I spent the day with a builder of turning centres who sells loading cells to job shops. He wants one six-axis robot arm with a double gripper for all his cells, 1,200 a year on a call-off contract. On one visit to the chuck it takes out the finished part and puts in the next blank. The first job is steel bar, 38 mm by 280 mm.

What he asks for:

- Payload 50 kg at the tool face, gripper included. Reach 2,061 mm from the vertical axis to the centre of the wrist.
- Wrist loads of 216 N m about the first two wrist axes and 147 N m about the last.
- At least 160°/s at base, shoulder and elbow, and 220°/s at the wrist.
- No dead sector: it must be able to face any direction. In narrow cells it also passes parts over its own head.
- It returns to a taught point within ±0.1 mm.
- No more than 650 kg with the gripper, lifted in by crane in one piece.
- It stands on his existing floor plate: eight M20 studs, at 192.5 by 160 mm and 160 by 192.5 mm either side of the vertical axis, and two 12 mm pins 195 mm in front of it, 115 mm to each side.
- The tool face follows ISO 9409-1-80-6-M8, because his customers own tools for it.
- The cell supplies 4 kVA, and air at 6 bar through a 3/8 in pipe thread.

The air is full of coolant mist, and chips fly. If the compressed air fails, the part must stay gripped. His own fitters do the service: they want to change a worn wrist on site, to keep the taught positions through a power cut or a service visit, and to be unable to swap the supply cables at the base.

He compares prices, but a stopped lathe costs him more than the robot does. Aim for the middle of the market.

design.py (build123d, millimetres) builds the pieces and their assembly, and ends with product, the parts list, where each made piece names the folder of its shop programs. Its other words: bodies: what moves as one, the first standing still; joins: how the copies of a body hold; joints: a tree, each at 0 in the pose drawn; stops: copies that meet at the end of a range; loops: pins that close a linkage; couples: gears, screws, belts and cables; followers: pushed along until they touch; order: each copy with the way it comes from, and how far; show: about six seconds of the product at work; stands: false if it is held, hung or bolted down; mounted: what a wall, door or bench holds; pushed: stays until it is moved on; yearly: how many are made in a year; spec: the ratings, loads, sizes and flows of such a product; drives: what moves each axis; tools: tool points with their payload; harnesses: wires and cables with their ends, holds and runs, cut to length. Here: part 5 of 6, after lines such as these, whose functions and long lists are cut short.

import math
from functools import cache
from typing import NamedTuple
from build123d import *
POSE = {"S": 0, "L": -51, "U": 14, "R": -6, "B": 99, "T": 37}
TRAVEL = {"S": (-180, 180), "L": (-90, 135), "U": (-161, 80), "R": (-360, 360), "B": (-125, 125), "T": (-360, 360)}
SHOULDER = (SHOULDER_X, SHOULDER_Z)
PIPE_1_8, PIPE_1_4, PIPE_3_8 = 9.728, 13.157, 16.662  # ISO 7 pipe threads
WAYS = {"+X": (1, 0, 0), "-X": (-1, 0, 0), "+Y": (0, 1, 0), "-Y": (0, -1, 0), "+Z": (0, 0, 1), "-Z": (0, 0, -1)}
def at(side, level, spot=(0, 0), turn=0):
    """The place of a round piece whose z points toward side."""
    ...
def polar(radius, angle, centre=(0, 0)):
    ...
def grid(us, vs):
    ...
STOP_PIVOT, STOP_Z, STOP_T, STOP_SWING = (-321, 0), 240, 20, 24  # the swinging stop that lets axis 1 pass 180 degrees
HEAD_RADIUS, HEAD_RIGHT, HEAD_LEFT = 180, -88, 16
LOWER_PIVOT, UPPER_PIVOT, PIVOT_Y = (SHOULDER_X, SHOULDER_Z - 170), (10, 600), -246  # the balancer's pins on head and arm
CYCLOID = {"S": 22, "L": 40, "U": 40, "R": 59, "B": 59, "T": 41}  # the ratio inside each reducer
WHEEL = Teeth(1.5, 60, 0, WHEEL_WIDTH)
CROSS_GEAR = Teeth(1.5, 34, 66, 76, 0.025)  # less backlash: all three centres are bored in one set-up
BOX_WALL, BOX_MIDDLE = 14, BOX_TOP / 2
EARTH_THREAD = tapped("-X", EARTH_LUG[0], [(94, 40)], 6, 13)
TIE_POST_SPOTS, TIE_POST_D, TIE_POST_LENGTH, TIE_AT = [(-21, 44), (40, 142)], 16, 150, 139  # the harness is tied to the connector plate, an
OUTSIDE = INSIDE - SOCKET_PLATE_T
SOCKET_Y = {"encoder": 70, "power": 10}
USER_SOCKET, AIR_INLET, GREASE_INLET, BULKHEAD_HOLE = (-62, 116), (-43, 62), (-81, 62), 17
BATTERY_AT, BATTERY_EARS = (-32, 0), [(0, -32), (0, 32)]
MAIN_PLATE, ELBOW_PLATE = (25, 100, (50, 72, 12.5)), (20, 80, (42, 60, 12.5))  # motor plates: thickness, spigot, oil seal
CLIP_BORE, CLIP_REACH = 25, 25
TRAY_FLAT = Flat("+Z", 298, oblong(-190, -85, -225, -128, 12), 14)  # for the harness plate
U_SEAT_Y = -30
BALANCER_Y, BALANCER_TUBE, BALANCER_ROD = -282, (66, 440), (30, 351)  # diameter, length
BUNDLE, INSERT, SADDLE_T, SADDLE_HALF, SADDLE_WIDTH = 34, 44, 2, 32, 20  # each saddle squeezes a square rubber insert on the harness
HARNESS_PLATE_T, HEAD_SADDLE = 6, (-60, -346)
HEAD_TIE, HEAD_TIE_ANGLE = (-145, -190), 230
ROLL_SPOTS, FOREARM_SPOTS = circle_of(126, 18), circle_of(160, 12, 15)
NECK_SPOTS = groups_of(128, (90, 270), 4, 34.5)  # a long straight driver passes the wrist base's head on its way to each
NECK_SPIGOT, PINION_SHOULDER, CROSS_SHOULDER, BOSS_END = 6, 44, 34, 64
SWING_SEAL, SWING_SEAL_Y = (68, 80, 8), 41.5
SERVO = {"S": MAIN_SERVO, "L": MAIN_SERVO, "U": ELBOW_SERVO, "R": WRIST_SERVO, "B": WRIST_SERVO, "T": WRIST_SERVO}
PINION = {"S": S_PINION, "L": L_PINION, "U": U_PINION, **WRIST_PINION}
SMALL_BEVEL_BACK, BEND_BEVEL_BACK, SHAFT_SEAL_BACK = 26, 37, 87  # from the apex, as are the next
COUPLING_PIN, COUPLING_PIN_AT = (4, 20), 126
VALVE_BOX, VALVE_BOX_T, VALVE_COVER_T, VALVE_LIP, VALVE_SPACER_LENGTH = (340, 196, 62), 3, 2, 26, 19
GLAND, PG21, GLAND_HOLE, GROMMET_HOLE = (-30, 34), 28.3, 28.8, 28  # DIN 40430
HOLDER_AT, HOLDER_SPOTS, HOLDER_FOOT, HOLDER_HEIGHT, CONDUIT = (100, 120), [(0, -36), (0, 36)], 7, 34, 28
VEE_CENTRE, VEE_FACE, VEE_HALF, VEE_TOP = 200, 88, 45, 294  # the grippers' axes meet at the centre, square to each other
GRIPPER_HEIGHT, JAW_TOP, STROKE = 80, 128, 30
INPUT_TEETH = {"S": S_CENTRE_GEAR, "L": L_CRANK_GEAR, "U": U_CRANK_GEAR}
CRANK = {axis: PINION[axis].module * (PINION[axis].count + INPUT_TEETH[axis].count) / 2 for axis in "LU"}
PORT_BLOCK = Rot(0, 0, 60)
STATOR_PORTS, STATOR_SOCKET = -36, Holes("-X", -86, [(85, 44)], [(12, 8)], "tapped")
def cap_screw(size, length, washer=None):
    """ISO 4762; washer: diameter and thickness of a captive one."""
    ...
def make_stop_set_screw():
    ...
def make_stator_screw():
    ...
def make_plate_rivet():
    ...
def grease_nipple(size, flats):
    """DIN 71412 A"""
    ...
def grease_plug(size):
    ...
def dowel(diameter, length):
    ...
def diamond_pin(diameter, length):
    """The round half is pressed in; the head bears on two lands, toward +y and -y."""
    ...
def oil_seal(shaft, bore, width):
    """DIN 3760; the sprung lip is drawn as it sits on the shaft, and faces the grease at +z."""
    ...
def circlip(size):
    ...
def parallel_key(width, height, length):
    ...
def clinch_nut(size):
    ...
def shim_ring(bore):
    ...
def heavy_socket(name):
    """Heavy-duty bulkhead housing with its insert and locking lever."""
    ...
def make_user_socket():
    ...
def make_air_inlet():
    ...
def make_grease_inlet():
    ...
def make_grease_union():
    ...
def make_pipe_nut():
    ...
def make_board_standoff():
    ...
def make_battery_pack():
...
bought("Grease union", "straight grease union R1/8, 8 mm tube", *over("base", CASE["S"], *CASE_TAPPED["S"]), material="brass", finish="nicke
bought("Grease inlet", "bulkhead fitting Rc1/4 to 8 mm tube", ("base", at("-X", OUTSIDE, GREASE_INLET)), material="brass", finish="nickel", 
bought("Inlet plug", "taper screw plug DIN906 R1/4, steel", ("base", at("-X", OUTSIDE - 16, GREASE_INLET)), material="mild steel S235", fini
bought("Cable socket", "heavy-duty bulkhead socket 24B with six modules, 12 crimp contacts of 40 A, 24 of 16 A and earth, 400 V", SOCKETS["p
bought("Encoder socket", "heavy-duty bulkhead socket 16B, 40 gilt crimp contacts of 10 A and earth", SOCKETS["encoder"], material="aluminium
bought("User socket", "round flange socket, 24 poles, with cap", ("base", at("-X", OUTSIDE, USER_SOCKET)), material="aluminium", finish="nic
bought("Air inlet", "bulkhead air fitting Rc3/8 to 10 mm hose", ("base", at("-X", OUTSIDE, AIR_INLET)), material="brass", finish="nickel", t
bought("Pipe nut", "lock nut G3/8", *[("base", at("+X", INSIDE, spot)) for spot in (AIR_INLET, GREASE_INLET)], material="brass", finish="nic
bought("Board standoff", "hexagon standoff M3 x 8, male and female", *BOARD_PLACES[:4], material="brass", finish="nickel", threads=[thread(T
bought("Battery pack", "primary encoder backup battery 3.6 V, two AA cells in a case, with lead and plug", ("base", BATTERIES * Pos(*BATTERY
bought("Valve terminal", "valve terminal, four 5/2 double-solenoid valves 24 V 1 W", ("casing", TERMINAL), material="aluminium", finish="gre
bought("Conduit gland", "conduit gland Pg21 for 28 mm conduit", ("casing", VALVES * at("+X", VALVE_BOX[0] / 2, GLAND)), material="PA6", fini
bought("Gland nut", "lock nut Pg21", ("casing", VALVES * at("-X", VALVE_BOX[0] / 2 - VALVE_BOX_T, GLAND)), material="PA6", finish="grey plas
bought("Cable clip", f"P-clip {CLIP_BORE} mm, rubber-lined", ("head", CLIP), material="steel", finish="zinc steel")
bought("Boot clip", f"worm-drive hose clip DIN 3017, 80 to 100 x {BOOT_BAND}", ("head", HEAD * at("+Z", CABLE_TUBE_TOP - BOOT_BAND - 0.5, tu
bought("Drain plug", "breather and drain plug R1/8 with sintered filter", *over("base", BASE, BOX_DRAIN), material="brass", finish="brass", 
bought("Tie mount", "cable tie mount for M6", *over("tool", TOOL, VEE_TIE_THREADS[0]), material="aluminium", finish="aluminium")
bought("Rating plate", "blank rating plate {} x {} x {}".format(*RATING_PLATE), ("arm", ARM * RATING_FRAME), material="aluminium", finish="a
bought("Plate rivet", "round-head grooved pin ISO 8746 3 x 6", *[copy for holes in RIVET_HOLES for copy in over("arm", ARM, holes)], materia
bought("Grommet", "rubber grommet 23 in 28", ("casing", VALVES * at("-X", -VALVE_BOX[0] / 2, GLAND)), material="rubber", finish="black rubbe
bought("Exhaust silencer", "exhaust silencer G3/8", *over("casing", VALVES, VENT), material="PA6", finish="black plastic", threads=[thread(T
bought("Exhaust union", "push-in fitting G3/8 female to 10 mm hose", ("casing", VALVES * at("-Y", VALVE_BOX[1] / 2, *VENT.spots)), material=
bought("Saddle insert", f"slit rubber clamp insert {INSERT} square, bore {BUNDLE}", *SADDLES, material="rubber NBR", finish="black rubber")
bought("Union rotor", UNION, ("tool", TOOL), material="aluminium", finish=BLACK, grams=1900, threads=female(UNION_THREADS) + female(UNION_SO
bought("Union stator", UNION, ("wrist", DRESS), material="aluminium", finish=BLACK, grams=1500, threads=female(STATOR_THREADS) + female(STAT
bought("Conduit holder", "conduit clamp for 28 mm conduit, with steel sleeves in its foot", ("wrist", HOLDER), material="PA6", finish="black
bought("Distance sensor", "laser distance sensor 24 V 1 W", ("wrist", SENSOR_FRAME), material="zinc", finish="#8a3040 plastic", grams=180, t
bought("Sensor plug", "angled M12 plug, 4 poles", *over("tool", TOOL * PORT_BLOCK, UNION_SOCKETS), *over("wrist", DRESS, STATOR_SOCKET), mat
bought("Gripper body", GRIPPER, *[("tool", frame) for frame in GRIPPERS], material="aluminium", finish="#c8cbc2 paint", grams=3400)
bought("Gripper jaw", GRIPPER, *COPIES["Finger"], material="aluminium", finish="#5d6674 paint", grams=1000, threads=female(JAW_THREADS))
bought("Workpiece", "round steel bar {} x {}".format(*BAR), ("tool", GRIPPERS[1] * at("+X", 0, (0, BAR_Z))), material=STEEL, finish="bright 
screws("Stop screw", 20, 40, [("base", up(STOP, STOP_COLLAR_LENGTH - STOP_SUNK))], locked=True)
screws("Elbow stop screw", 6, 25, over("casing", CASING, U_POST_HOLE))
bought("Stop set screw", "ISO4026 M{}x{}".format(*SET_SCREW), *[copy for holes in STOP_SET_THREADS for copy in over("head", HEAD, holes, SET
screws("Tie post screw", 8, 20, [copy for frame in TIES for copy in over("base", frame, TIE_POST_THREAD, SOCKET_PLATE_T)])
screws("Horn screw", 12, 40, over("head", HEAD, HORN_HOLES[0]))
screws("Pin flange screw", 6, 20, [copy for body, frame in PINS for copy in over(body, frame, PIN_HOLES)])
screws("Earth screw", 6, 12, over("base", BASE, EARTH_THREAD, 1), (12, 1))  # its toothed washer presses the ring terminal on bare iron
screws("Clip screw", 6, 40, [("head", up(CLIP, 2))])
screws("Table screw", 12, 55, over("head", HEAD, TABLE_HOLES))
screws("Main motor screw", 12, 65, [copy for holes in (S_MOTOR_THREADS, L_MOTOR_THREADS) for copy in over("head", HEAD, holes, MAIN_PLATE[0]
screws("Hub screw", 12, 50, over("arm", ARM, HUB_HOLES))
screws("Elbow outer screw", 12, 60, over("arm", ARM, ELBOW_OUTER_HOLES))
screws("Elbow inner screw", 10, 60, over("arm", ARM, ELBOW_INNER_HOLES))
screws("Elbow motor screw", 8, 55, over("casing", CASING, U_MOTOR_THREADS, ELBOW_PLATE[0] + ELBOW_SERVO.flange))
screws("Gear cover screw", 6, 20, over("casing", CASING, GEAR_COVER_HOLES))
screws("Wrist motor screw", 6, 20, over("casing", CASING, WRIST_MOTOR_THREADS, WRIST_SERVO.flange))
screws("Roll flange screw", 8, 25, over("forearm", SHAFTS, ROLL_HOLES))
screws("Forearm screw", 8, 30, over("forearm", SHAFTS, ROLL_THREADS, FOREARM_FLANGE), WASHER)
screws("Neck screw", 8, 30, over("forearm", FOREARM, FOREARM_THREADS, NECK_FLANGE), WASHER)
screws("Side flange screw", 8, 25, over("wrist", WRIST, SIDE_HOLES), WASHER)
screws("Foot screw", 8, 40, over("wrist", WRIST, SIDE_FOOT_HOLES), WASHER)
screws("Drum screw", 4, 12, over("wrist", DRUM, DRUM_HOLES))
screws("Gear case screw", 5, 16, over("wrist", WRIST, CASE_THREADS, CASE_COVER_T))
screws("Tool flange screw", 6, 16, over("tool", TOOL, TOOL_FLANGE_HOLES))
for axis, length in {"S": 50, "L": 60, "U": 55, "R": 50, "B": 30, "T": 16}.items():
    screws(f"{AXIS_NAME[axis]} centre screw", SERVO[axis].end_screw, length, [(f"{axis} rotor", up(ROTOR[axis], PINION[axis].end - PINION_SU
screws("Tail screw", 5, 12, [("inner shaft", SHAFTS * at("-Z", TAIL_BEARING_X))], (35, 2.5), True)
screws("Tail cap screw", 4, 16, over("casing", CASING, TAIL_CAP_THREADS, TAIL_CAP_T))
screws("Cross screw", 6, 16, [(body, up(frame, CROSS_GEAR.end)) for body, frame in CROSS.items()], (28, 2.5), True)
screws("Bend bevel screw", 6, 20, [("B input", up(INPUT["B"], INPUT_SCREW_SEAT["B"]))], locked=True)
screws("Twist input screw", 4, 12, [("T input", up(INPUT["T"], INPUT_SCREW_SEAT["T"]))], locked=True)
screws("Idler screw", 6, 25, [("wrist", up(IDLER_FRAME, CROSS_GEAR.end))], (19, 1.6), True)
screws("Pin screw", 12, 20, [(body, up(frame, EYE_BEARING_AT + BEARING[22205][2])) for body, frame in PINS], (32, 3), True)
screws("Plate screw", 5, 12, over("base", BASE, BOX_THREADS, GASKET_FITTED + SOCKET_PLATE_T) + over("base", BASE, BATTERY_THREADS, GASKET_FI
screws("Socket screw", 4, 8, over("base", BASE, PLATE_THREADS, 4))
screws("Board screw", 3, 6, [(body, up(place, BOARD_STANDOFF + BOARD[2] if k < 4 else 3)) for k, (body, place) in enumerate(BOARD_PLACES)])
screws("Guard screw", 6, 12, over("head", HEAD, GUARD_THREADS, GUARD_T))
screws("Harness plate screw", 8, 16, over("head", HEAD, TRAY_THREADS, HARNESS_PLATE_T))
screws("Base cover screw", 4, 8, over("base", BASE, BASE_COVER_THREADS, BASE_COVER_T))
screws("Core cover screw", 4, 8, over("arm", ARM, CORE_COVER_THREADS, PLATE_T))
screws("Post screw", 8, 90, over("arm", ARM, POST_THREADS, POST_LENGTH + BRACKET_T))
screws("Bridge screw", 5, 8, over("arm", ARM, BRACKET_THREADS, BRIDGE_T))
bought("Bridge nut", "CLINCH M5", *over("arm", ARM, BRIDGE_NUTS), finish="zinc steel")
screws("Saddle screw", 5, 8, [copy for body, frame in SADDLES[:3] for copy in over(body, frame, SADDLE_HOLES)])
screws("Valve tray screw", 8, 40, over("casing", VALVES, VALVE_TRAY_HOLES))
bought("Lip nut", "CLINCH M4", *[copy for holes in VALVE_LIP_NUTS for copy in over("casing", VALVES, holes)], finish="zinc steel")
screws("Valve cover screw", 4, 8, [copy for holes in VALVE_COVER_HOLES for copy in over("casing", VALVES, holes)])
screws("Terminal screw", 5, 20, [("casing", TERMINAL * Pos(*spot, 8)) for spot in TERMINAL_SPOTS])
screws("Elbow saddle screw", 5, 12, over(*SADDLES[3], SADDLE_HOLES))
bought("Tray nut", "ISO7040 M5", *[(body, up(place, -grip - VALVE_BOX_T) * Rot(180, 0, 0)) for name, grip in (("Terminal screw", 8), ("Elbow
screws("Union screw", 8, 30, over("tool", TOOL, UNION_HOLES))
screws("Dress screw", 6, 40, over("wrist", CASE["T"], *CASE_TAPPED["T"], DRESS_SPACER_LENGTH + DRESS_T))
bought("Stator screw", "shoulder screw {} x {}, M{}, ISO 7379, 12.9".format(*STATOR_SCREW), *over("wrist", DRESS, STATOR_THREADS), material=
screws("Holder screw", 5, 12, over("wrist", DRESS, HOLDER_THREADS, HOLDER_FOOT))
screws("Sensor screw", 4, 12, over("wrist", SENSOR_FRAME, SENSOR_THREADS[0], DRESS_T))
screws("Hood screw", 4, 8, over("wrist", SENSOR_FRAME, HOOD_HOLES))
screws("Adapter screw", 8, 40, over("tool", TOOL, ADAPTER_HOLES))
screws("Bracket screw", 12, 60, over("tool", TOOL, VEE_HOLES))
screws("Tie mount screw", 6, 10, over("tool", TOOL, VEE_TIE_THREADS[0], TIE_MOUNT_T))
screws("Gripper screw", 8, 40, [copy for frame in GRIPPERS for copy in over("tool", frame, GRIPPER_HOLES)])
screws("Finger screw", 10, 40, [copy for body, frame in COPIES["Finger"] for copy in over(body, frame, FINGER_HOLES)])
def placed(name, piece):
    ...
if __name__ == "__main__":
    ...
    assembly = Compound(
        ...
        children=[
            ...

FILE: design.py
            *placed("Elbow oil seal", oil_seal(*ELBOW_PLATE[2])),  # Elbow oil seal
            *placed("Tube seal", oil_seal(*TUBE_SEAL)),  # Tube seal
            *placed("Sleeve seal", oil_seal(*SLEEVE_SEAL)),  # Sleeve seal
            *placed("Shaft seal", oil_seal(*SHAFT_SEAL)),  # Shaft seal
            *placed("Swing seal", oil_seal(*SWING_SEAL)),  # Swing seal
            *placed("Nose circlip", circlip(17)),  # Nose circlip
            *placed("Bevel circlip", circlip(20)),  # Bevel circlip
            *placed("Bend gear circlip", circlip(28)),  # Bend gear circlip
            *placed("Tube circlip", circlip(30)),  # Tube circlip
            *placed("Bell circlip", circlip(55)),  # Bell circlip
            *placed("Roll gear circlip", circlip(45)),  # Roll gear circlip
            *placed("Sleeve circlip", circlip(40)),  # Sleeve circlip
            *placed("Neck circlip", circlip(68)),  # Neck circlip
            *placed("Cross bearing circlip", circlip(42)),  # Cross bearing circlip
            *placed("Gear key", parallel_key(*KEYS["Gear key"])),  # Gear key
            *placed("Roll gear key", parallel_key(*KEYS["Roll gear key"])),  # Roll gear key
            *placed("Bend gear key", parallel_key(*KEYS["Bend gear key"])),  # Bend gear key
            *placed("Bend bevel key", parallel_key(*KEYS["Bend bevel key"])),  # Bend bevel key
            *placed("Cross key", parallel_key(*KEYS["Cross key"])),  # Cross key
            *placed("Bend shim", shim_ring(17)),  # Bend shim
            *placed("Twist shim", shim_ring(14)),  # Twist shim
            *placed("Sleeve shim", shim_ring(40)),  # Sleeve shim
            *placed("Bevel shim", shim_ring(20)),  # Bevel shim
            *placed("Cross shim", shim_ring(35)),  # Cross shim
            *placed("Table dowel", diamond_pin(*DIAMONDS["Table dowel"])),  # Table dowel
            *placed("Hub dowel", diamond_pin(*DIAMONDS["Hub dowel"])),  # Hub dowel
            *placed("Horn dowel", dowel(10, 25)),  # Horn dowel
            *placed("Horn diamond pin", diamond_pin(*DIAMONDS["Horn diamond pin"])),  # Horn diamond pin
            *placed("Dowel", dowel(6, 16)),  # Dowel
            *placed("Diamond pin", diamond_pin(*DIAMONDS["Diamond pin"])),  # Diamond pin
            *placed("Tool dowel", diamond_pin(*DIAMONDS["Tool dowel"])),  # Tool dowel
            *placed("Coupling pin", dowel(*COUPLING_PIN)),  # Coupling pin
            *placed("Adapter dowel", diamond_pin(*DIAMONDS["Adapter dowel"])),  # Adapter dowel
            *placed("Gripper dowel", dowel(6, 16)),  # Gripper dowel
            *placed("Gripper diamond pin", diamond_pin(*DIAMONDS["Gripper diamond pin"])),  # Gripper diamond pin
            *placed("Finger dowel", dowel(6, 16)),  # Finger dowel
            *placed("Finger diamond pin", diamond_pin(*DIAMONDS["Finger diamond pin"])),  # Finger diamond pin
            *placed("Large grease plug", grease_plug(PIPE_3_8)),  # Large grease plug
            *placed("Small grease plug", grease_plug(PIPE_1_8)),  # Small grease plug
            *placed("Drum nipple", grease_nipple(PIPE_1_8, 11)),  # Drum nipple
            *placed("Grease union", make_grease_union()),  # Grease union
            *placed("Grease inlet", make_grease_inlet()),  # Grease inlet
            *placed("Inlet plug", grease_plug(PIPE_1_4)),  # Inlet plug
            *placed("Cable socket", heavy_socket("power")),  # Cable socket
            *placed("Encoder socket", heavy_socket("encoder")),  # Encoder socket
            *placed("User socket", make_user_socket()),  # User socket
            *placed("Air inlet", make_air_inlet()),  # Air inlet
            *placed("Pipe nut", make_pipe_nut()),  # Pipe nut
            *placed("Board standoff", make_board_standoff()),  # Board standoff
            *placed("Battery pack", make_battery_pack()),  # Battery pack
            *placed("Valve terminal", make_valve_terminal()),  # Valve terminal
            *placed("Conduit gland", make_conduit_gland()),  # Conduit gland
            *placed("Gland nut", make_gland_nut()),  # Gland nut
            *placed("Cable clip", make_cable_clip()),  # Cable clip
            *placed("Boot clip", make_boot_clip()),  # Boot clip
            *placed("Drain plug", make_drain_plug()),  # Drain plug
            *placed("Tie mount", make_tie_mount()),  # Tie mount
            *placed("Rating plate", make_rating_plate()),  # Rating plate
            *placed("Plate rivet", make_plate_rivet()),  # Plate rivet
            *placed("Grommet", make_grommet()),  # Grommet
            *placed("Exhaust silencer", make_exhaust_silencer()),  # Exhaust silencer
            *placed("Exhaust union", make_exhaust_union()),  # Exhaust union
            *placed("Saddle insert", make_saddle_insert()),  # Saddle insert
            *placed("Union rotor", make_union_rotor()),  # Union rotor
            *placed("Union stator", make_union_stator()),  # Union stator
            *placed("Conduit holder", make_conduit_holder()),  # Conduit holder
            *placed("Distance sensor", make_distance_sensor()),  # Distance sensor
            *placed("Sensor plug", make_sensor_plug()),  # Sensor plug
            *placed("Gripper body", make_gripper_body()),  # Gripper body
            *placed("Gripper jaw", make_gripper_jaw()),  # Gripper jaw
            *placed("Workpiece", make_workpiece()),  # Workpiece
            *placed("Stop screw", cap_screw(*SCREWS["Stop screw"])),  # Stop screw
            *placed("Elbow stop screw", cap_screw(*SCREWS["Elbow stop screw"])),  # Elbow stop screw
            *placed("Stop set screw", make_stop_set_screw()),  # Stop set screw
            *placed("Tie post screw", cap_screw(*SCREWS["Tie post screw"])),  # Tie post screw
            *placed("Horn screw", cap_screw(*SCREWS["Horn screw"])),  # Horn screw
            *placed("Pin flange screw", cap_screw(*SCREWS["Pin flange screw"])),  # Pin flange screw
            *placed("Earth screw", cap_screw(*SCREWS["Earth screw"])),  # Earth screw
            *placed("Clip screw", cap_screw(*SCREWS["Clip screw"])),  # Clip screw
            *placed("Table screw", cap_screw(*SCREWS["Table screw"])),  # Table screw
            *placed("Main motor screw", cap_screw(*SCREWS["Main motor screw"])),  # Main motor screw
            *placed("Hub screw", cap_screw(*SCREWS["Hub screw"])),  # Hub screw
            *placed("Elbow outer screw", cap_screw(*SCREWS["Elbow outer screw"])),  # Elbow outer screw
            *placed("Elbow inner screw", cap_screw(*SCREWS["Elbow inner screw"])),  # Elbow inner screw
            *placed("Elbow motor screw", cap_screw(*SCREWS["Elbow motor screw"])),  # Elbow motor screw
            *placed("Gear cover screw", cap_screw(*SCREWS["Gear cover screw"])),  # Gear cover screw
            *placed("Wrist motor screw", cap_screw(*SCREWS["Wrist motor screw"])),  # Wrist motor screw
            *placed("Roll flange screw", cap_screw(*SCREWS["Roll flange screw"])),  # Roll flange screw
            *placed("Forearm screw", cap_screw(*SCREWS["Forearm screw"])),  # Forearm screw
            *placed("Neck screw", cap_screw(*SCREWS["Neck screw"])),  # Neck screw
            *placed("Side flange screw", cap_screw(*SCREWS["Side flange screw"])),  # Side flange screw
            *placed("Foot screw", cap_screw(*SCREWS["Foot screw"])),  # Foot screw
            *placed("Drum screw", cap_screw(*SCREWS["Drum screw"])),  # Drum screw
            *placed("Gear case screw", cap_screw(*SCREWS["Gear case screw"])),  # Gear case screw
            *placed("Tool flange screw", cap_screw(*SCREWS["Tool flange screw"])),  # Tool flange screw
            *placed("Turn centre screw", cap_screw(*SCREWS["Turn centre screw"])),  # Turn centre screw
            *placed("Shoulder centre screw", cap_screw(*SCREWS["Shoulder centre screw"])),  # Shoulder centre screw
            *placed("Elbow centre screw", cap_screw(*SCREWS["Elbow centre screw"])),  # Elbow centre screw
            *placed("Roll centre screw", cap_screw(*SCREWS["Roll centre screw"])),  # Roll centre screw
            *placed("Bend centre screw", cap_screw(*SCREWS["Bend centre screw"])),  # Bend centre screw
            *placed("Twist centre screw", cap_screw(*SCREWS["Twist centre screw"])),  # Twist centre screw
            *placed("Tail screw", cap_screw(*SCREWS["Tail screw"])),  # Tail screw
            *placed("Tail cap screw", cap_screw(*SCREWS["Tail cap screw"])),  # Tail cap screw
            *placed("Cross screw", cap_screw(*SCREWS["Cross screw"])),  # Cross screw
            *placed("Bend bevel screw", cap_screw(*SCREWS["Bend bevel screw"])),  # Bend bevel screw
            *placed("Twist input screw", cap_screw(*SCREWS["Twist input screw"])),  # Twist input screw
            *placed("Idler screw", cap_screw(*SCREWS["Idler screw"])),  # Idler screw
            *placed("Pin screw", cap_screw(*SCREWS["Pin screw"])),  # Pin screw
            *placed("Plate screw", cap_screw(*SCREWS["Plate screw"])),  # Plate screw
            *placed("Socket screw", cap_screw(*SCREWS["Socket screw"])),  # Socket screw
            *placed("Board screw", cap_screw(*SCREWS["Board screw"])),  # Board screw
            *placed("Guard screw", cap_screw(*SCREWS["Guard screw"])),  # Guard screw
            *placed("Harness plate screw", cap_screw(*SCREWS["Harness plate screw"])),  # Harness plate screw
            *placed("Base cover screw", cap_screw(*SCREWS["Base cover screw"])),  # Base cover screw
            *placed("Core cover screw", cap_screw(*SCREWS["Core cover screw"])),  # Core cover screw
            *placed("Post screw", cap_screw(*SCREWS["Post screw"])),  # Post screw
            *placed("Bridge screw", cap_screw(*SCREWS["Bridge screw"])),  # Bridge screw
            *placed("Bridge nut", clinch_nut(5)),  # Bridge nut
            *placed("Saddle screw", cap_screw(*SCREWS["Saddle screw"])),  # Saddle screw
            *placed("Valve tray screw", cap_screw(*SCREWS["Valve tray screw"])),  # Valve tray screw
            *placed("Lip nut", clinch_nut(4)),  # Lip nut
            *placed("Valve cover screw", cap_screw(*SCREWS["Valve cover screw"])),  # Valve cover screw
            *placed("Terminal screw", cap_screw(*SCREWS["Terminal screw"])),  # Terminal screw
            *placed("Elbow saddle screw", cap_screw(*SCREWS["Elbow saddle screw"])),  # Elbow saddle screw
            *placed("Tray nut", make_tray_nut()),  # Tray nut
            *placed("Union screw", cap_screw(*SCREWS["Union screw"])),  # Union screw
            *placed("Dress screw", cap_screw(*SCREWS["Dress screw"])),  # Dress screw
            *placed("Stator screw", make_stator_screw()),  # Stator screw
            *placed("Holder screw", cap_screw(*SCREWS["Holder screw"])),  # Holder screw
            *placed("Sensor screw", cap_screw(*SCREWS["Sensor screw"])),  # Sensor screw
            *placed("Hood screw", cap_screw(*SCREWS["Hood screw"])),  # Hood screw
            *placed("Adapter screw", cap_screw(*SCREWS["Adapter screw"])),  # Adapter screw
            *placed("Bracket screw", cap_screw(*SCREWS["Bracket screw"])),  # Bracket screw
            *placed("Tie mount screw", cap_screw(*SCREWS["Tie mount screw"])),  # Tie mount screw
            *placed("Gripper screw", cap_screw(*SCREWS["Gripper screw"])),  # Gripper screw
            *placed("Finger screw", cap_screw(*SCREWS["Finger screw"])),  # Finger screw
        ]
    )

# ---------------------------------------------------------------- the product
def each(name, *numbers):
    """The copies of a piece with these numbers, or all of them."""
    return [f"{name}-{k}" for k in numbers or range(1, len(COPIES[name]) + 1)]


def rings(name, *numbers):
    return each(f"{name} outer ring", *numbers) + each(f"{name} inner ring", *numbers)


def spot_on(frame, *place):
    return [round(value, 3) for value in (frame * Pos(*place or (0, 0, 0))).position]


def way_on(frame, *way):
    return [round(value, 6) for value in (frame * Pos(*way or (0, 0, 1))).position - frame.position]


def hinge(name, on, frame, moves=None):
    return {"name": name, "type": "hinge", "on": on, "moves": moves or name, "at": spot_on(frame), "axis": way_on(frame)}


def couple(follows, drive, ratio, *between, **more):
    return {"follows": follows, "drive": drive, "ratio": ratio, "between": list(between), **more}


def put(copies, frame, side="+Z", travel=150):
    return {"put": [copies] if isinstance(copies, str) else copies, "from": way_on(frame, *WAYS[side]), "travel": travel}


def in_turn(frame, side, *copies, travel=150):
    return [put(copy, frame, side, travel) for copy in copies]


def group(name, first, *steps):
    return {"group": name, "steps": [{"put": [first] if isinstance(first, str) else first}, *steps]}


def reducer_parts(axis):
    return [copy for part in ("case", "carrier", "input") for copy in each(f"{AXIS_NAME[axis]} reducer {part}")]


def motor_parts(axis, *parts):
    name, number = MOTOR_COPY[axis]
    return [f"{name} {part}-{number}" for part in parts or ("motor", "rotor")]


def fit_motor(axis):
    """Key, gear and centre screw go on the motor at the bench; it is then slid into mesh and screwed down."""
    name, number = MOTOR_COPY[axis]
    bench = group(f"{axis} motor", motor_parts(axis), put(motor_parts(axis, "motor key"), ROTOR[axis], "+X"), *in_turn(ROTOR[axis], "+Z", f"{MOTOR_GEAR[axis]}-1", f"{AXIS_NAME[axis]} centre screw-1"))
    return [bench, *in_turn(MOTOR[axis], "-Z", f"@{axis} motor", each(f"{name} motor screw", *range(4 * number - 3, 4 * number + 1)), travel=260)]


def fit_cross_shaft(number):
    frame = list(CROSS.values())[number - 1]
    bench = group(f"cross shaft {number}", f"Bevel gear shaft-{number}", *in_turn(frame, "+Z", f"Bevel shim-{number}", rings("Cross bearing", 2 * number - 1), rings("Cross bearing", 2 * number)), put(f"Cross key-{number}", frame, "+X"))
    return [bench, *in_turn(frame, "+Z", f"@cross shaft {number}", f"Cross shim-{number}", f"Cross bearing circlip-{number}")]


def fit_shank_gear(axis, gear, key, screw):
    """Shim and key go on the gear's shank, which a screw from the front draws into the reducer's input shaft."""
    bench = group(f"{axis} shank", gear, put(f"{AXIS_NAME[axis]} shim-1", INPUT[axis]), put(key, INPUT[axis], "+X"))
    return group(f"{axis} reducer", reducer_parts(axis), bench, put(f"@{axis} shank", INPUT[axis], "-Z"), put(screw, INPUT[axis]))


def fit_stop(number, pin, screw):
    return [*in_turn(STOP_PINS[number - 1][1], "+Z", pin, f"Stop buffer-{number}"), screw]


def by_way(copy, frame, *moves):
    return {"put": [copy], "path": [way_on(frame, *move) for move in moves]}


def key_from_behind(copy):
    return by_way(copy, SHAFTS, (8, 0, 0), (0, 0, -120))


def from_the_side(name, spots):
    """Screws round the forearm, which are laid in beside it."""
    return [by_way(copy, FOREARM, (33, 0, 0), (0, 2 * y, 2 * z)) for copy, (y, z) in zip(each(name), spots)]


BODIES = {"base": []}
for name, copies in COPIES.items():
    for copy, (body, _) in zip(each(name), copies):
        BODIES.setdefault(body, []).append(copy)

AXES = {"S": CASE["S"], "L": HEAD * at("+Y", HEAD_RIGHT, SHOULDER), "U": CASING * at("+Y", U_SEAT_Y), "R": CASE["R"], "B": WRIST * at("+Y", 0), "T": CASE["T"]}
SPUR = {axis: (INPUT_TEETH[axis] if axis in INPUT_TEETH else WHEEL).count / PINION[axis].count for axis in AXES}
RATIO = {axis: CYCLOID[axis] * SPUR[axis] + (axis in CRANK) for axis in AXES}  # 128, 129, 134, 74, 74, 51
# motor torque, rated and peak; efficiency of the gearing; speed of the axis
RATING = {"S": (23.5, 61, 0.85, 180), "L": (23.5, 61, 0.85, 178), "U": (12.7, 32, 0.85, 178), "R": (5.4, 14, 0.83, 250), "B": (5.4, 14, 0.8, 250), "T": (5.4, 14, 0.75, 360)}
CARRIED = {"B": {"with": "R"}, "T": {"with": "B"}}  # the shafts that pass through axes 4 and 5 are carried round by them; T's motor turns with both

JOINTS = [
    *[{**hinge(axis, LINKS[axis][0], frame, LINKS[axis][1]), "range": [end - POSE[axis] for end in TRAVEL[axis]]} for axis, frame in AXES.items()],
    *[hinge(f"{axis} rotor", MOTOR_LINK[axis], frame) for axis, frame in MOTOR.items()],
    *[hinge(f"{axis} crank {k + 1}", "arm", frame) for axis in CRANK for k, frame in enumerate(CRANKS[axis])],
    *[hinge(f"{axis} input", on, INPUT[axis]) for axis, on in (("S", "head"), ("R", "casing"), ("B", "forearm"), ("T", "wrist"))],
    hinge("tube", "forearm", NECK * at("+X", -PINION_SHOULDER)),
    hinge("inner shaft", "forearm", NECK * at("+X", -SMALL_BEVEL_BACK)),
    *[hinge(body, CROSS_LINK[body], up(frame, CROSS_SHOULDER)) for body, frame in CROSS.items()],
    hinge("idler", "wrist", up(IDLER_FRAME, CROSS_GEAR.start)),
    {**hinge("stop lever", "base", STOP), "range": [-STOP_SWING, STOP_SWING]},
    hinge("balancer", "head", HEAD * at("+Y", BALANCER_Y, LOWER_PIVOT)),
    {**hinge("balancer rod", "balancer", BALANCER[1]), "type": "slide"},
    *[{"name": f"jaw {k + 1}", "type": "slide", "on": "tool", "moves": f"jaw {k + 1}", "at": spot_on(frame, 0, 40, 60), "axis": way_on(frame, 0, 1, 0), "range": [JAW_SHUT[k] - JAW_OPEN[k], STROKE - JAW_OPEN[k]]} for k, frame in enumerate(JAWS)],
]
COUPLES = [
    *[couple(f"{axis} input", axis, sense * CYCLOID[axis], f"{AXIS_NAME[axis]} reducer input-1", f"{AXIS_NAME[axis]} reducer carrier-1", unit=True) for axis, sense in (("S", 1), ("R", -1), ("B", 1), ("T", -1))],
    *[couple(f"{axis} crank {k}", axis, sense * CYCLOID[axis], f"{AXIS_NAME[axis]} reducer input-{k}", f"{AXIS_NAME[axis]} reducer {output}-1", unit=True) for axis, sense, output in (("L", 1, "carrier"), ("U", -1, "case")) for k in (1, 2, 3)],
    couple("S rotor", "S input", SPUR["S"], "Turn input gear-1", "Turn reducer input-1"),
    *[couple(f"{axis} rotor", f"{axis} crank 1", -RATIO[axis] / CYCLOID[axis], f"{MOTOR_GEAR[axis]}-1", f"{AXIS_NAME[axis]} reducer input-1") for axis in CRANK],
    couple("tube", "B input", 1, "Sleeve bevel gear-1", "Bend bevel gear-1"),
    couple("second shaft", "T input", -1, "Bevel gear shaft-2", "Twist input gear-1"),
    couple("idler", "second shaft", -1, "Idler gear-1", "Cross gear-2"),
    couple("cross shaft", "idler", -1, "Cross gear-1", "Idler gear-1"),  # it turns by B's angle as well
    couple("inner shaft", "cross shaft", 1, "Twist bevel gear-1", "Bevel gear shaft-1"),
    *[couple(f"{axis} rotor", body, -SPUR[axis], f"{MOTOR_GEAR[axis]}-1", f"{AXIS_NAME[axis]} gear-1") for axis, body in WHEEL_BODY.items()],  # the rotors of B and T follow R's angle as well
]
PRESSED = [
    *[(pin, "Turning head-1") for pin in ("Table dowel-1", "Horn dowel-1", "Horn diamond pin-1")],
    *[(pin, "Tool flange-1") for pin in each("Tool dowel")],
    ("Adapter dowel-1", "Tool adapter-1"),
    *[(pin, "Gripper bracket-1") for pin in each("Gripper dowel") + each("Gripper diamond pin")],
    *zip(each("Finger dowel") + each("Finger diamond pin"), each("Finger") * 2),
    *zip(each("Dowel"), ("Wrist body-1", "Elbow casing-1", "Tool adapter-1")),
    *zip(each("Diamond pin"), ("Roll flange-1", "Roll flange-1", "Forearm-1", "Side flange-1", "Elbow casing-1", "Tool adapter-1")),
    *[(pin, "Lower arm-1") for pin in each("Hub dowel") + each("Plate rivet")],
    *zip(each("Main oil seal"), each("Main motor plate")),
    ("Elbow oil seal-1", "Elbow motor plate-1"),
    ("Tube seal-1", "Roll flange-1"),
    ("Sleeve seal-1", "Wrist base-1"),
    ("Shaft seal-1", "Sleeve bevel gear-1"),
    ("Swing seal-1", "Wrist body-1"),
    ("Seal collar-1", "Wrist base-1"),
    ("Tube boot-1", "Cable tube-1"),
    ("Roll gear-1", "Roll reducer input-1"),
    ("Bend gear-1", "Drive tube-1"),
    ("Twist gear-1", "Inner shaft-1"),
    ("Shaft coupling-1", "Inner shaft-1"),
    ("Coupling pin-1", "Shaft coupling-1"),
    ("Bend bevel gear-1", "Bend reducer input-1"),
    ("Twist input gear-1", "Twist reducer input-1"),
    *zip(each("Cross gear"), each("Bevel gear shaft")),
    # each bearing ring that turns under its load is pressed; the cross bearings' outer rings go into warmed housings as well
    *[(f"{name} bearing outer ring-1", seat) for name, seat in (("Bevel", "Sleeve bevel gear-1"), ("Swing", "Wrist body-1"), ("Idler", "Idler gear-1"))],
    *[(f"{name} bearing inner ring-1", seat) for name, seat in (("Tail", "Twist gear-1"), ("Tube", "Drive tube-1"), ("Bell", "Drive tube-1"), ("Bevel", "Twist bevel gear-1"), ("Nose", "Twist bevel gear-1"))],
    *zip(each("Eye bearing outer ring"), ("Balancer cylinder-1", "Balancer rod-1")),
    *zip(each("Cross bearing outer ring"), each("Wrist base", 1, 1) + each("Wrist body", 1, 1)),
    *zip(each("Sleeve bearing inner ring"), each("Sleeve bevel gear", 1, 1)),
    *zip(each("Cross bearing inner ring"), each("Bevel gear shaft", 1, 1, 2, 2)),
    *[(nut, sheet) for name, sheet in (("Bridge nut", "Cable bridge-1"), ("Lip nut", "Valve tray-1")) for nut in each(name)],
]
ORDER = [
    {"put": ["Base-1"]},
    *in_turn(BASE, "-Z", "Base cover-1", each("Base cover screw")),
    put("Earth screw-1", BASE, "-X"),
    put("Drain plug-1", BASE, "-Y"),
    group("S reducer", reducer_parts("S"), put("Grease union-1", BASE, "-Z")),
    group("cable tube", "Cable tube-1", put("Tube O-ring-1", HEAD, "-Z"), put("Tube O-ring-2", HEAD)),
    *in_turn(BASE, "+Z", "@S reducer", each("Turn reducer screw"), "@cable tube", "Stop lever-1", "Stop collar-1", "Stop screw-1", travel=200),
    group("head", "Turning head-1", put("Table dowel-1", HEAD, "-Z"), *[step for k in (1, 2) for step in fit_stop(k, f"Stop pin-{k}", put(f"Stop set screw-{k}", HEAD, "+X"))], put(["Horn dowel-1", "Horn diamond pin-1"], HEAD, "-Y")),
    *in_turn(HEAD, "+Z", "@head", each("Table screw"), ["Harness plate-1", "Large grease plug-2"], each("Harness plate screw"), travel=200),
    *in_turn(MOTOR["S"], "-Z", "Main motor plate-1", "Main oil seal-1"),
    *fit_motor("S"),
    # shoulder
    group("L reducer", reducer_parts("L"), put("Shoulder O-ring-1", CASE["L"], "-Z")),
    group("lower arm", "Lower arm-1", *in_turn(ARM, "+Y", each("Hub dowel"), "Core cover-1", each("Core cover screw")), put("Large grease plug-5", ARM), *in_turn(ARM, "+X", "Rating plate-1", each("Plate rivet"))),
    *in_turn(HEAD, "-Y", "@L reducer", each("Shoulder reducer screw"), "@lower arm", each("Hub screw") + ["Large grease plug-3"]),
    *in_turn(HEAD, "+Y", "Main motor plate-2", ["Main oil seal-2", "Large grease plug-1"]),
    *fit_motor("L"),
    # elbow
    group("U reducer", reducer_parts("U"), put("Elbow O-ring-1", CASE["U"], "-Z")),

    group("casing", "Elbow casing-1", *in_turn(CASING, "-Y", "@U reducer", each("Elbow reducer screw")), *fit_stop(3, "Elbow stop pin-1", put("Elbow stop screw-1", CASING, "+Y"))),
    put("@casing", CASING, "+Y"),
    put(each("Elbow outer screw") + each("Elbow inner screw"), ARM, "-Y", 200),
    *in_turn(CASING, "+Y", "Elbow motor plate-1", ["Elbow oil seal-1", "Small grease plug-1"]),
    *fit_motor("U"),
    # forearm
    group("roll flange", "Roll flange-1", put("Diamond pin-1", SHAFTS, "-Z"), put(["Tube seal-1", "Diamond pin-2"], SHAFTS)),
    group("R reducer", reducer_parts("R"), put("Roll gear key-1", SHAFTS, "+X")),
    group("forearm", "Forearm-1", put("Diamond pin-3", FOREARM, "+X"), put("Small grease plug-8", FOREARM, "-Z")),
    *in_turn(FOREARM, "+X", "@R reducer", each("Roll reducer screw")),
    *in_turn(SHAFTS, "-Z", "Roll gear-1", "Roll gear circlip-1"),  # an anvil backs the input shaft through the carrier's bore, which is still open
    *in_turn(FOREARM, "+X", "@roll flange", each("Roll flange screw"), "@forearm"),
    *from_the_side("Forearm screw", FOREARM_SPOTS),
    # the long shafts go in from the front
    group("drive tube", "Drive tube-1", *in_turn(SHAFTS, "-Z", "Tube circlip-2", rings("Tube bearing"), "Tube circlip-1"), *in_turn(SHAFTS, "+Z", "Tube circlip-3", rings("Bell bearing"), "Tube circlip-4", "Spline O-ring-1")),
    group("inner shaft", "Inner shaft-1", put("Shaft coupling-1", SHAFTS), put("Coupling pin-1", SHAFTS, "+X")),
    *in_turn(SHAFTS, "+Z", "@drive tube", "Bell circlip-1", "@inner shaft", travel=780),
    # the gears behind the elbow
    put("Bend gear circlip-2", SHAFTS, "-Z"),
    key_from_behind("Bend gear key-1"),
    *in_turn(SHAFTS, "-Z", "Bend gear-1", "Bend gear circlip-1"),
    key_from_behind("Gear key-1"),
    put("Twist gear-1", SHAFTS, "-Z"),
    *[by_way(copy, CASING, (-20, 0, 0), (0, 0, 200)) for copy in ("Dowel-2", "Diamond pin-5")],
    by_way("Gear cover-1", CASING, (-30, 0, 0), (0, 0, 260)),
    put(each("Gear cover screw") + ["Large grease plug-4"], CASING, "-X"),
    *in_turn(CASING, "-X", rings("Tail bearing"), "Tail screw-1", "Tail cap-1", each("Tail cap screw")),
    put("Small grease plug-2", CASING, "-Y"),
    *[step for axis in "RBT" for step in fit_motor(axis)],
    # the wrist base takes its gears at the bench, and is plugged on; for service the whole wrist comes off by the neck's eight screws
    group("twist bevel", "Twist bevel gear-1", *in_turn(BEVEL_BACK, "+Z", "Bevel shim-3", rings("Bevel bearing"), "Bevel shim-4", "Bevel circlip-1", rings("Nose bearing"), "Nose circlip-1")),
    group("sleeve", "Sleeve bevel gear-1", *in_turn(BEVEL_BACK, "+Z", "Sleeve shim-1", rings("Sleeve bearing", 1), rings("Sleeve bearing", 2), "Sleeve shim-2", "Sleeve circlip-1"), *in_turn(BEVEL_BACK, "-Z", "Shaft seal-1", "@twist bevel")),
    group("wrist base", "Wrist base-1", put("Seal collar-1", NECK, "+Y"), put("Small grease plug-5", NECK, "+X"), *fit_cross_shaft(1), *in_turn(NECK, "-X", "@sleeve", "Neck circlip-1", "Sleeve seal-1", travel=200)),
    put("@wrist base", NECK, "+X"),
    *from_the_side("Neck screw", NECK_SPOTS),
    fit_shank_gear("B", "Bend bevel gear-1", "Bend bevel key-1", "Bend bevel screw-1"),
    *in_turn(NECK, "-Y", "@B reducer", each("Bend reducer screw")),
    fit_shank_gear("T", "Twist input gear-1", "Gear key-2", "Twist input screw-1"),
    group("tool flange", "Tool flange-1", put("Tool dowel-1", TOOL, "-Z"), put("Tool dowel-2", TOOL)),
    group("wrist body", "Wrist body-1", put("Swing seal-1", WRIST, "+Y"), put("Small grease plug-6", WRIST, "-Z"), put("Small grease plug-7", WRIST), *fit_cross_shaft(2), put("Dowel-1", WRIST, "-Y"), *in_turn(WRIST, "+X", "@T reducer", each("Twist reducer screw"), "@tool flange", each("Tool flange screw"))),
    group("idler", "Idler gear-1", put(rings("Idler bearing"), IDLER_FRAME)),
    *in_turn(WRIST, "+Y", "@wrist body", rings("Swing bearing"), "Idler pin-1", each("Cross gear"), each("Cross screw"), "@idler", "Idler screw-1", "Gear case cover-1", each("Gear case screw") + each("Small grease plug", 3, 4)),
    group("side flange", "Side flange-1", put("Diamond pin-4", WRIST, "+Y")),
    *in_turn(WRIST, "-Y", "@side flange", each("Side flange screw") + each("Foot screw"), "Drum cover-1", each("Drum screw") + ["Drum nipple-1"]),
    # balancer, cable bridge and valve box; the gas spring goes on empty, so that its rod slides by hand
    group("balancer", ["Balancer cylinder-1", "Balancer rod-1"], *in_turn(ARM, "-Y", rings("Eye bearing", 1), rings("Eye bearing", 2), each("Eye circlip")), put(each("Eye nipple"), BALANCER[0], "+X")),
    group("cable bridge", "Cable bridge-1", put(each("Bridge nut"), ARM, "+Y")),
    group("valve tray", "Valve tray-1", *[by_way(nut, VALVES, (0, 10 * way, 0), (0, 0, 80)) for nut, way in zip(each("Lip nut"), (1, 1, -1, -1))]),
    *in_turn(ARM, "-Y", "Balancer bracket-1", each("Horn screw"), each("Balancer pin"), each("Pin flange screw"), "@balancer", each("Pin screw"), each("Bridge post"), "Bridge bracket-1", each("Post screw"), "@cable bridge", each("Bridge screw")),
    *in_turn(VALVES, "+Z", each("Valve spacer"), "Valve plate-1", "@valve tray", each("Valve tray screw"), "Valve terminal-1", each("Terminal screw")),
    put(each("Tray nut", 1, 2), VALVES, "-Z", 15),
    put("Conduit gland-1", VALVES, "+X"),
    *in_turn(VALVES, "-X", "Gland nut-1", "Grommet-1", travel=20),
    # tool
    group("dress plate", "Dress plate-1", *in_turn(DRESS, "+Z", ["Conduit holder-1", "Distance sensor-1"], each("Holder screw")), put(each("Sensor screw"), DRESS, "-Z"), *in_turn(DRESS, "-X", "Sensor hood-1", each("Hood screw"))),
    group("tool adapter", "Tool adapter-1", put("Adapter dowel-1", TOOL, "-Z")),
    *[group(f"finger {k + 1}", f"Finger-{k + 1}", put([f"Finger dowel-{k + 1}", f"Finger diamond pin-{k + 1}"], frame, "-Z")) for k, frame in enumerate(JAWS)],
    *in_turn(TOOL, "+Z", each("Dress spacer")[:4], "@dress plate", each("Dress screw"), ["Union rotor-1", "Union stator-1"], each("Union screw"), "@tool adapter", each("Adapter screw") + ["Dowel-3", "Diamond pin-6"], "Gripper bracket-1", each("Bracket screw")),
    put(each("Stator screw"), DRESS, "-Z"),
    *in_turn(TOOL, "-X", each("Tie mount"), each("Tie mount screw")),
    put(each("Sensor plug", 1, 2), TOOL * PORT_BLOCK, "+X"),
    put("Sensor plug-3", DRESS, "-X", 40),
    *[step for k, frame in enumerate(GRIPPERS) for step in in_turn(frame, "+Z", [f"Gripper dowel-{k + 1}", f"Gripper diamond pin-{k + 1}"], [f"Gripper body-{k + 1}", *each("Gripper jaw", 2 * k + 1, 2 * k + 2)], each("Gripper screw")[4 * k : 4 * k + 4], f"@finger {2 * k + 1}", f"@finger {2 * k + 2}", each("Finger screw")[4 * k : 4 * k + 4])],
    # over the harness
    *[by_way(copy, HEAD, (0, 0, 16), (0, 200, 0)) for copy in ("Tube boot-1", "Boot clip-1")],
    *in_turn(CLIP, "+Z", "Dress spacer-5", "Cable clip-1", "Clip screw-1", travel=50),
    *[step for k, (_, frame) in enumerate(SADDLES) for step in in_turn(frame, "+Z", f"Saddle insert-{k + 1}", f"Saddle-{k + 1}", (each("Saddle screw") + each("Elbow saddle screw"))[2 * k : 2 * k + 2], travel=40)],
    put(each("Tray nut", 3, 4), VALVES),
    group("connector plate", "Connector plate-1", *in_turn(BASE, "-X", ["Cable socket-1", "Encoder socket-1", "User socket-1", "Air inlet-1", "Grease inlet-1"], each("Socket screw") + ["Inlet plug-1"]), put(each("Pipe nut") + each("Tie post"), BASE, "+X"), put(each("Tie post screw"), BASE, "-X")),
    *in_turn(BASE, "-X", "Connector gasket-1", "@connector plate", each("Plate screw")[:-4]),
    group("battery plate", "Battery plate-1", *in_turn(BATTERIES, "+Z", each("Board standoff") + ["Battery pack-1"], "Battery board-1", each("Board screw"))),
    *in_turn(BASE, "+Y", "Battery gasket-1", "@battery plate", each("Plate screw")[-4:]),
    *in_turn(HEAD, "+Y", "Motor guard-1", each("Guard screw"), travel=300),
    group("valve cover", "Valve cover-1", put("Exhaust silencer-1", VALVES, "+Y"), put("Exhaust union-1", VALVES, "-Y", 30)),
    put("@valve cover", VALVES),
    put(each("Valve cover screw", 1, 2), VALVES, "-Y"),
    put(each("Valve cover screw", 3, 4), VALVES, "+Y"),
    put("Workpiece-1", GRIPPERS[1], "+X", 200),
]

# ---------------------------------------------------------------- wiring
# The controller stands in its own cabinet, which fuses every rail, and whose stop circuit cuts the drives and drops the brakes.
# Cable socket: 200 V three-phase from six drives, and 24 V, 1 A, for each brake. Contacts, wires and plugs bear each motor's rated current without end:
# axes 1 to 3 have the 40 A contacts. Its earth terminal is wired to the base; each motor has an earth wire of its own, to which its cable's screen is joined.
# Encoder socket: 5 V, 0.2 A, and a data pair for each encoder; the battery board adds 3.6 V, fused, to keep the count.
# User socket and air inlet: 24 V, 2 A, signals, and air at 6 bar for the valve box, which feeds the tool through the conduit.
GROUPS = {"head": "SL", "arm": "URBT"}  # they run apart from the socket on, so that neither warms the other
GROUP_OF = {axis: name for name, axes in GROUPS.items() for axis in axes}
POWER_WIRE = {**dict.fromkeys("SL", (6, 24, "M40 6")), "U": (4, 14, "M23 6"), **dict.fromkeys("RBT", (1.5, 6.9, "M17 6"))}  # mm2, rated amps, plug
WRIST_CABLE, BRAKE_CABLE = 9.5, 5  # across; what runs outside the arm has a jacket, and a screen where it lies beside signal wires
SINGLE_CORE = {**dict.fromkeys("SL", ("robot cable", 6.5)), "U": ("screened robot cable", 6.2)}  # thick cores have a jacket each, so that they bear the twist of axis 1
POWER_PINS = (("U", "red"), ("V", "white"), ("W", "blue"), ("PE", "green-yellow"), ("BRAKE+", "yellow"), ("BRAKE-", "brown"))
ENCODER_PINS = (("5V", "red", 0.2), ("0V", "black", 0.2), ("DATA+", "blue", 0.02), ("DATA-", "white", 0.02), ("BAT", "orange", 0.001), ("0BT", "grey", 0.001))
USER_NETS = ["24V", "0V", *[f"IO{k}" for k in range(1, 22)], "PE"]
SWITCH_CORES = (("24V", "1", "brown"), ("0V", "3", "blue"), ("OUT", "4", "black"))
TOOL_CORES = (("24V", "brown"), ("0V", "blue"), ("IO1", "black"), ("IO2", "white"), ("IO3", "grey"))


def end(on, by, frame, place, out, **more):
    return {"on": on, "by": by, "at": spot_on(frame, *place), "out": way_on(frame, *out), **more}


def contacts(on, by, frame, columns, rows, pitch):
    """A field of contacts that looks along the frame's z."""
    spots = grid([pitch * (k - (rows - 1) / 2) for k in range(rows)], [pitch * (k - (columns - 1) / 2) for k in range(columns)])
    return end(on, by, frame, (0, 0, 0), WAYS["+Z"], pins={str(k + 1): spot_on(frame, x, y, 0) for k, (y, x) in enumerate(spots)})


def hold(frame, place, along, **by):
    return {**by, "at": spot_on(frame, *place), "along": way_on(frame, *along)}


def led(frame, *places):
    return [spot_on(frame, *place) for place in places]


def run(cover, *via):
    return {"via": list(via), "cover": cover}


def motor_ends(axis):
    plugs = zip(("power", "encoder"), (POWER_WIRE[axis][2], "M12 8"), SERVO[axis].sockets)
    angled = [{"exit": way_on(CASING, 0, *polar(1, angle))} for _, angle in WRIST_BRANCHES[axis]] if axis in WRIST_BRANCHES else [{}, {}]
    return {f"{axis} {name}": end(motor_parts(axis)[0], plug, MOTOR[axis], mouth, way, keyed="marked with its axis", **more) for (name, plug, (mouth, way, _)), more in zip(plugs, angled)}


def power_cores(axis):
    """(net, the socket's pin, the plug's pin, mm2, colour, amps); in each group the four contacts of each motor come first, then the brakes'."""
    (size, amps, _), axes = POWER_WIRE[axis], GROUPS[GROUP_OF[axis]]
    k = axes.index(axis)
    loads = [(4 * k + pin, size, amps * (pin < 4)) for pin in (1, 2, 3, 4)] + [(4 * len(axes) + 2 * k + pin, 0.5, 1) for pin in (1, 2)]
    return [(net if net == "PE" else f"{axis} {net}", contact, pin + 1, mm2, colour, load) for pin, ((net, colour), (contact, mm2, load)) in enumerate(zip(POWER_PINS, loads))]


def power_cables(axis):
    """A wrist motor has one cable; the others have four single cores and a pair for the brake."""
    cores, size = [[net, str(contact), str(pin), f"{colour} {mm2} mm2", amps] for net, contact, pin, mm2, colour, amps in power_cores(axis)], POWER_WIRE[axis][0]
    if axis in SINGLE_CORE:
        kind, across = SINGLE_CORE[axis]
        jackets = [*[(f"1x{size} {kind}", across, [core]) for core in cores[:4]], ("2x0.5 robot cable", BRAKE_CABLE, cores[4:])]
    else:
        jackets = [(f"6x{size} screened robot cable white", WRIST_CABLE, cores)]
    return [{"kind": kind, "d": across, "from": f"{GROUP_OF[axis]} power", "to": f"{axis} power", "cores": inside} for kind, across, inside in jackets]


def encoder_cable(k, axis):
    cores = [[net if pin > 3 else f"{axis} {net}", str(6 * k + pin + 1), str(pin + 1), colour, amps] for pin, (net, colour, amps) in enumerate(ENCODER_PINS)]
    return {"kind": "6x0.14 screened robot cable", "d": 5, "from": "encoder", "to": f"{axis} encoder", "cores": cores}


def hose(outside, bore, start, finish, colour="black"):
    return {"kind": f"PU hose {outside}x{bore} {colour}", "d": outside, "from": start, "to": finish}


def lead(name, start, finish, length, points, cable=None, **more):
    """A hose or a switch's lead of its own."""
    switch = {"kind": "3x0.25 robot cable", "d": 4.3, "from": "a", "to": "b", "cores": [[net, pin, pin, colour, 0.05] for net, pin, colour in SWITCH_CORES]}
    return {"name": name, "ends": {"a": start, "b": finish}, "runs": [["a", length, *points, "b"]], "cables": [cable or switch], **more}


WRAP = "white sleeve"
HEAD_BRANCHES = {
    "S power": (340, (-130, 250, 380), (-150, 240, 480)),
    "S encoder": (400, (-110, 260, 400), (-150, 210, 555)),
    "L power": (330, (-85, 240, 380), (-85, 190, 500)),
    "L encoder": (335, (-70, 265, 400), (-50, 240, 520)),
}
WRIST_BRANCHES = {"R": ((106, 30), (130, 20)), "B": ((220, 30), (250, 30)), "T": ((140, 40), (175, 90))}  # power, encoder: length, and the angle at which the plug points
INSERTS = {name: BASE * at("+X", OUTSIDE + 12, (y, BOX_MIDDLE)) for name, y in SOCKET_Y.items()}
ON_PLATE, TIED = {"after": "@connector plate"}, (polar(24, 55), polar(21, 260))
MAIN_HARNESS = {
    "name": "Robot harness",
    "after": "Finger screw-8",
    "ends": {
        "encoder": {**contacts("Encoder socket-1", "ferrule", INSERTS["encoder"], 4, 9, 7.5), "keyed": "size 16B", **ON_PLATE},  # crimp contacts
        "head power": {**contacts("Cable socket-1", "ferrule", INSERTS["power"] * Pos(0, 32), 4, 3, 8), "keyed": "size 24B", **ON_PLATE},
        "arm power": {**contacts("Cable socket-1", "ferrule", INSERTS["power"] * Pos(0, -16), 4, 6, 8), "keyed": "size 24B", **ON_PLATE},
        "user": contacts("User socket-1", "solder", at("+X", OUTSIDE + 12, USER_SOCKET), 4, 6, 3.2),
        "air": end("Air inlet-1", "fitting", BASE, (OUTSIDE + 22, *AIR_INLET), WAYS["+X"]),
        "battery": {"board": "Battery board-1", "ref": "J3"},
        **{name: plug for axis in AXES for name, plug in motor_ends(axis).items()},
        "valves": contacts("Valve terminal-1", "spring", TERMINAL * at("-X", -30, (12, 23)), 6, 4, 4),
        "valve air": end("Valve terminal-1", "fitting", TERMINAL, (-30, -16, 23), WAYS["-X"]),
    },
    "holds": {
        **{f"box {k + 1}": hold(frame, (*TIED[k], TIE_AT - 30), WAYS["+Z"]) for k, frame in enumerate(TIES)},
        **{f"post {k + 1}": hold(frame, (*TIED[k], TIE_AT), WAYS["+Z"], tie=f"Tie post-{k + 1}", **ON_PLATE) for k, frame in enumerate(TIES)},
        "head tie": hold(HEAD, (*HEAD_TIE, TRAY_FLAT.level + HARNESS_PLATE_T + BUNDLE / 2), (*polar(1, HEAD_TIE_ANGLE), 0), tie="Harness plate-1"),
        **{f"saddle {k + 1}": hold(frame, (0, 0, INSERT / 2), WAYS["+X"], by=f"Saddle insert-{k + 1}") for k, (_, frame) in enumerate(SADDLES)},
        "clip": hold(CLIP, (0, CLIP_REACH, CLIP_BORE / 2 + 2), WAYS["+X"], by="Cable clip-1"),
        "fan": hold(CASING, (10, 95, 350), (-0.9, 0.3, -0.3)),
    },
    "runs": [
        *[run("sleeve", *via) for via in (("encoder", 138, "box 1"), ("arm power", 100, "box 1"), ("user", 138, "box 1"), ("encoder", 116, "box 2"), ("head power", 106, "box 2"))],
        run("sleeve", "battery", 300, *led(BASE, (-215, 95, 150), (-260, 70, 160), (-315, 65, 140)), "box 2"),  # the battery plate comes 150 off with all plugged in
        ["air", 103, "box 1"],
        *[run("tape", f"box {k}", 30, f"post {k}") for k in (1, 2)],
        # both groups rise from the box through axis 1 in one wide bend, loose in their sleeves, and take its swing as twist
        run(WRAP, "post 1", 845, *led(BASE, (-150, -7, 50), (-60, -7, 35), (15, -5, 80), (22, 5, 170)), *led(HEAD, (12, 15, 290), (-10, -40, 385), (-85, -125, 360)), "head tie"),
        run("sleeve", "post 2", 660, *led(BASE, (-160, 32, 112), (-90, 20, 105), (-35, 0, 135), (-22, -15, 200)), *led(HEAD, (-25, -12, 280), (-28, 25, 350), (-45, 100, 365)), "clip"),
        *[run("braid", "clip", length, *led(HEAD, *points), name) for name, (length, *points) in HEAD_BRANCHES.items()],
        run(WRAP, "head tie", 255, *led(HEAD, (-178, -260, 320), (-135, -335, 320)), "saddle 1"),
        run(WRAP, "saddle 1", 690, *led(HEAD, (90, -346, 340), (165, -346, 460), (90, -346, 580)), "saddle 2"),
        run(WRAP, "saddle 2", 352, "saddle 3"),
        run(WRAP, "saddle 3", 720, *led(ARM, (-12, -344, 800), (-12, -305, 975), (55, -225, 1120)), "saddle 4"),
        run("braid", "saddle 4", 230, *led(CASING, (85, 20, 360)), "fan"),
        *[run("braid", "fan", length, f"{axis} {name}") for axis, branches in WRIST_BRANCHES.items() for name, (length, _) in zip(("power", "encoder"), branches)],
        *[run("braid", "saddle 4", length, *led(CASING, (92, 60, 358), (50, y - 40, 330), (5, y, 240)), f"U {name}") for name, length, y in (("power", 515, 225), ("encoder", 600, 277))],
        *[run("braid", "saddle 4", length, *led(CASING, (70, -15, 358), (5, -20, 358), (-15, -40, 385), (20, -45, z), (55, -45, z)), name) for name, length, z in (("valves", 425, 414), ("valve air", 450, 403))],
    ],
    "wires": [
        *[[net, f"battery.{2 * k + pin + 1}", f"encoder.{6 * k + pin + 5}", f"AWG26 {colour}", amps] for k in range(len(AXES)) for pin, (net, colour, amps) in enumerate(ENCODER_PINS[4:])],
        *[[net, f"user.{k + 1}", f"valves.{k + 1}", "0.5 mm2 flex " + {"24V": "red", "0V": "blue", "PE": "green-yellow"}.get(net, "white"), {"24V": 2, "0V": 2, "PE": 0}.get(net, 0.05)] for k, net in enumerate(USER_NETS)],
    ],
    "cables": [*[cable for axis in AXES for cable in power_cables(axis)], *[encoder_cable(k, axis) for k, axis in enumerate(AXES)], hose(10, 6.5, "air", "valve air", "white")],
}
AIR_WAYS = list(enumerate(grid((-5, 5), (-5, 5))))
TOOL_HARNESS = {
    "name": "Tool conduit",
    "after": "Finger screw-8",
    "ends": {
        "valves": contacts("Valve terminal-1", "spring", TERMINAL * at("+X", 30, (-12, 23)), 5, 1, 4),
        "union": contacts("Union stator-1", "spring", DRESS * at("+X", STATOR_PORTS, (139, 46)), 1, 5, 4),
        **{f"valve {k}": end("Valve terminal-1", "fitting", TERMINAL, (30, 14 + y, 24 + z), WAYS["+X"]) for k, (y, z) in AIR_WAYS},
        **{f"way {k}": end("Union stator-1", "fitting", DRESS, (STATOR_PORTS, HOLDER_AT[1] + y, 46 + z), WAYS["+X"]) for k, (y, z) in AIR_WAYS},
    },
    "holds": {
        "gland": hold(VALVES, (VALVE_BOX[0] / 2 + 24, *GLAND), WAYS["+X"], by="Conduit gland-1"),
        "holder": hold(HOLDER, (6, 0, HOLDER_HEIGHT), WAYS["-X"], by="Conduit holder-1"),
    },
    "runs": [
        *[[name, 175, "gland"] for name in ("valves", *[f"valve {k}" for k, _ in AIR_WAYS])],
        run("conduit 23", "gland", 1630, *led(CASING, (505, 10, 378), (510, 100, 210)), *led(BASE, (-170, 110, 1420), (10, 120, 1350), (250, 190, 1430), (360, 240, 1650)), "holder"),
        *[["holder", 145, name] for name in ("union", *[f"way {k}" for k, _ in AIR_WAYS])],
    ],
    "cables": [
        {"kind": "5x0.25 robot cable", "d": 5.2, "from": "valves", "to": "union", "cores": [[net, str(k + 1), str(k + 1), colour, 0.2] for k, (net, colour) in enumerate(TOOL_CORES)]},
        *[hose(6, 4, f"valve {k}", f"way {k}") for k, _ in AIR_WAYS],
    ],
}
BATTERY_LEAD = {
    "name": "Battery lead",
    "after": "Board screw-1",
    "ends": {"pack": end("Battery pack-1", "lead", BATTERIES, (BATTERY_AT[0], 10, 18), WAYS["+Z"]), "board": {"board": "Battery board-1", "ref": "J1", "keyed": "either socket takes the pack"}},
    "runs": [["pack", 70, *led(BATTERIES, (-12, 10, 42)), "board"]],
    "wires": [["PACK1", "pack.1", "board.1", "AWG24 red", 0.006], ["0BT", "pack.2", "board.2", "AWG24 black", 0.006]],
}
EARTH_LEAD = {
    "name": "Earth lead",
    "after": "Earth screw-1",
    "ends": {
        "base": end("Earth screw-1", "ring M6", BASE, (EARTH_THREAD.level, *EARTH_THREAD.spots[0]), WAYS["-Y"], row=WAYS["-X"]),
        "socket": end("Cable socket-1", "ferrule", INSERTS["power"], (0, -48, 0), WAYS["+Z"], **ON_PLATE),
    },
    "runs": [["base", 290, *led(BASE, (-270, 55, 28), (-215, 65, 26), (-205, 20, 26), (-300, 12, 32)), "socket"]],
    "wires": [["PE", "socket.1", "base.1", "6 mm2 flex green-yellow"]],
}

GREASE_TUBE = {
    "name": "Grease tube",
    "after": "Turn reducer screw-1",
    "ends": {
        "union": end("Grease union-1", "fitting", COPIES["Grease union"][0][1], (0, 0, 21), WAYS["+Z"]),
        "inlet": end("Grease inlet-1", "fitting", BASE, (OUTSIDE + 22, *GREASE_INLET), WAYS["+X"], **ON_PLATE),
    },
    "runs": [["union", 560, *led(BASE, (-150, -85, 60), (-255, -98, 45), (-300, -95, 95), (-255, -85, 140), (-210, -72, 95), (-255, -68, 50)), "inlet"]],
    "cables": [hose(8, 5.5, "inlet", "union", "white")],
}
PORTS = TOOL * PORT_BLOCK
HARNESSES = [
    MAIN_HARNESS,
    TOOL_HARNESS,
    BATTERY_LEAD,
    EARTH_LEAD,
    GREASE_TUBE,
    lead("Exhaust hose", end("Valve terminal-1", "fitting", TERMINAL, (-15, 28, 23), WAYS["+Y"]), end("Exhaust union-1", "fitting", COPIES["Exhaust union"][0][1], (0, 0, 26), WAYS["+Z"]), 380, led(VALVES, (-25, 45, 20), (-70, 78, 20), (-115, 35, 25), (-70, -10, 40), (-30, 0, 42), (8, 35, 42)), hose(10, 6.5, "a", "b"), after="Finger screw-8"),
    *[
        lead(f"Gripper {k + 1} {name} hose", end("Union rotor-1", "fitting", PORTS, (radius, -26, 94), WAYS["-Y"]), end(f"Gripper body-{k + 1}", "fitting", GRIPPERS[k], (VEE_HALF, y, 14), WAYS["+X"]), length, led(TOOL, bow), hose(6, 4, "a", "b"))
        for k, name, radius, y, length, bow in ((0, "open", 118, 40, 210, (112, 85, 165)), (0, "shut", 106, 0, 240, (112, 62, 180)), (1, "open", 94, 0, 290, (118, -5, 190)), (1, "shut", 82, -40, 275, (110, -25, 160)))
    ],
    *[
        lead(name, end(socket, "M12 4", COPIES["Sensor plug"][k][1], (0, 30, 25), WAYS["+Y"], drawn=f"Sensor plug-{k + 1}", keyed="by the lead's length"), unit, length, points)
        for k, (name, socket, unit, length, points) in enumerate(
            (
                ("Gripper 2 switch lead", "Union rotor-1", end("Gripper body-2", "lead", GRIPPERS[1], (VEE_HALF, 32, 14), WAYS["+X"]), 310, led(TOOL, (110, 90, 200), (105, 10, 285))),
                ("Gripper 1 switch lead", "Union rotor-1", end("Gripper body-1", "lead", GRIPPERS[0], (25, 66, 13), WAYS["+Y"]), 120, []),
                ("Distance sensor lead", "Union stator-1", end("Distance sensor-1", "lead", SENSOR_FRAME, (0, 0, 0), WAYS["-Z"]), 230, led(DRESS, (-112, 28, -60))),
            )
        )
    ],
]
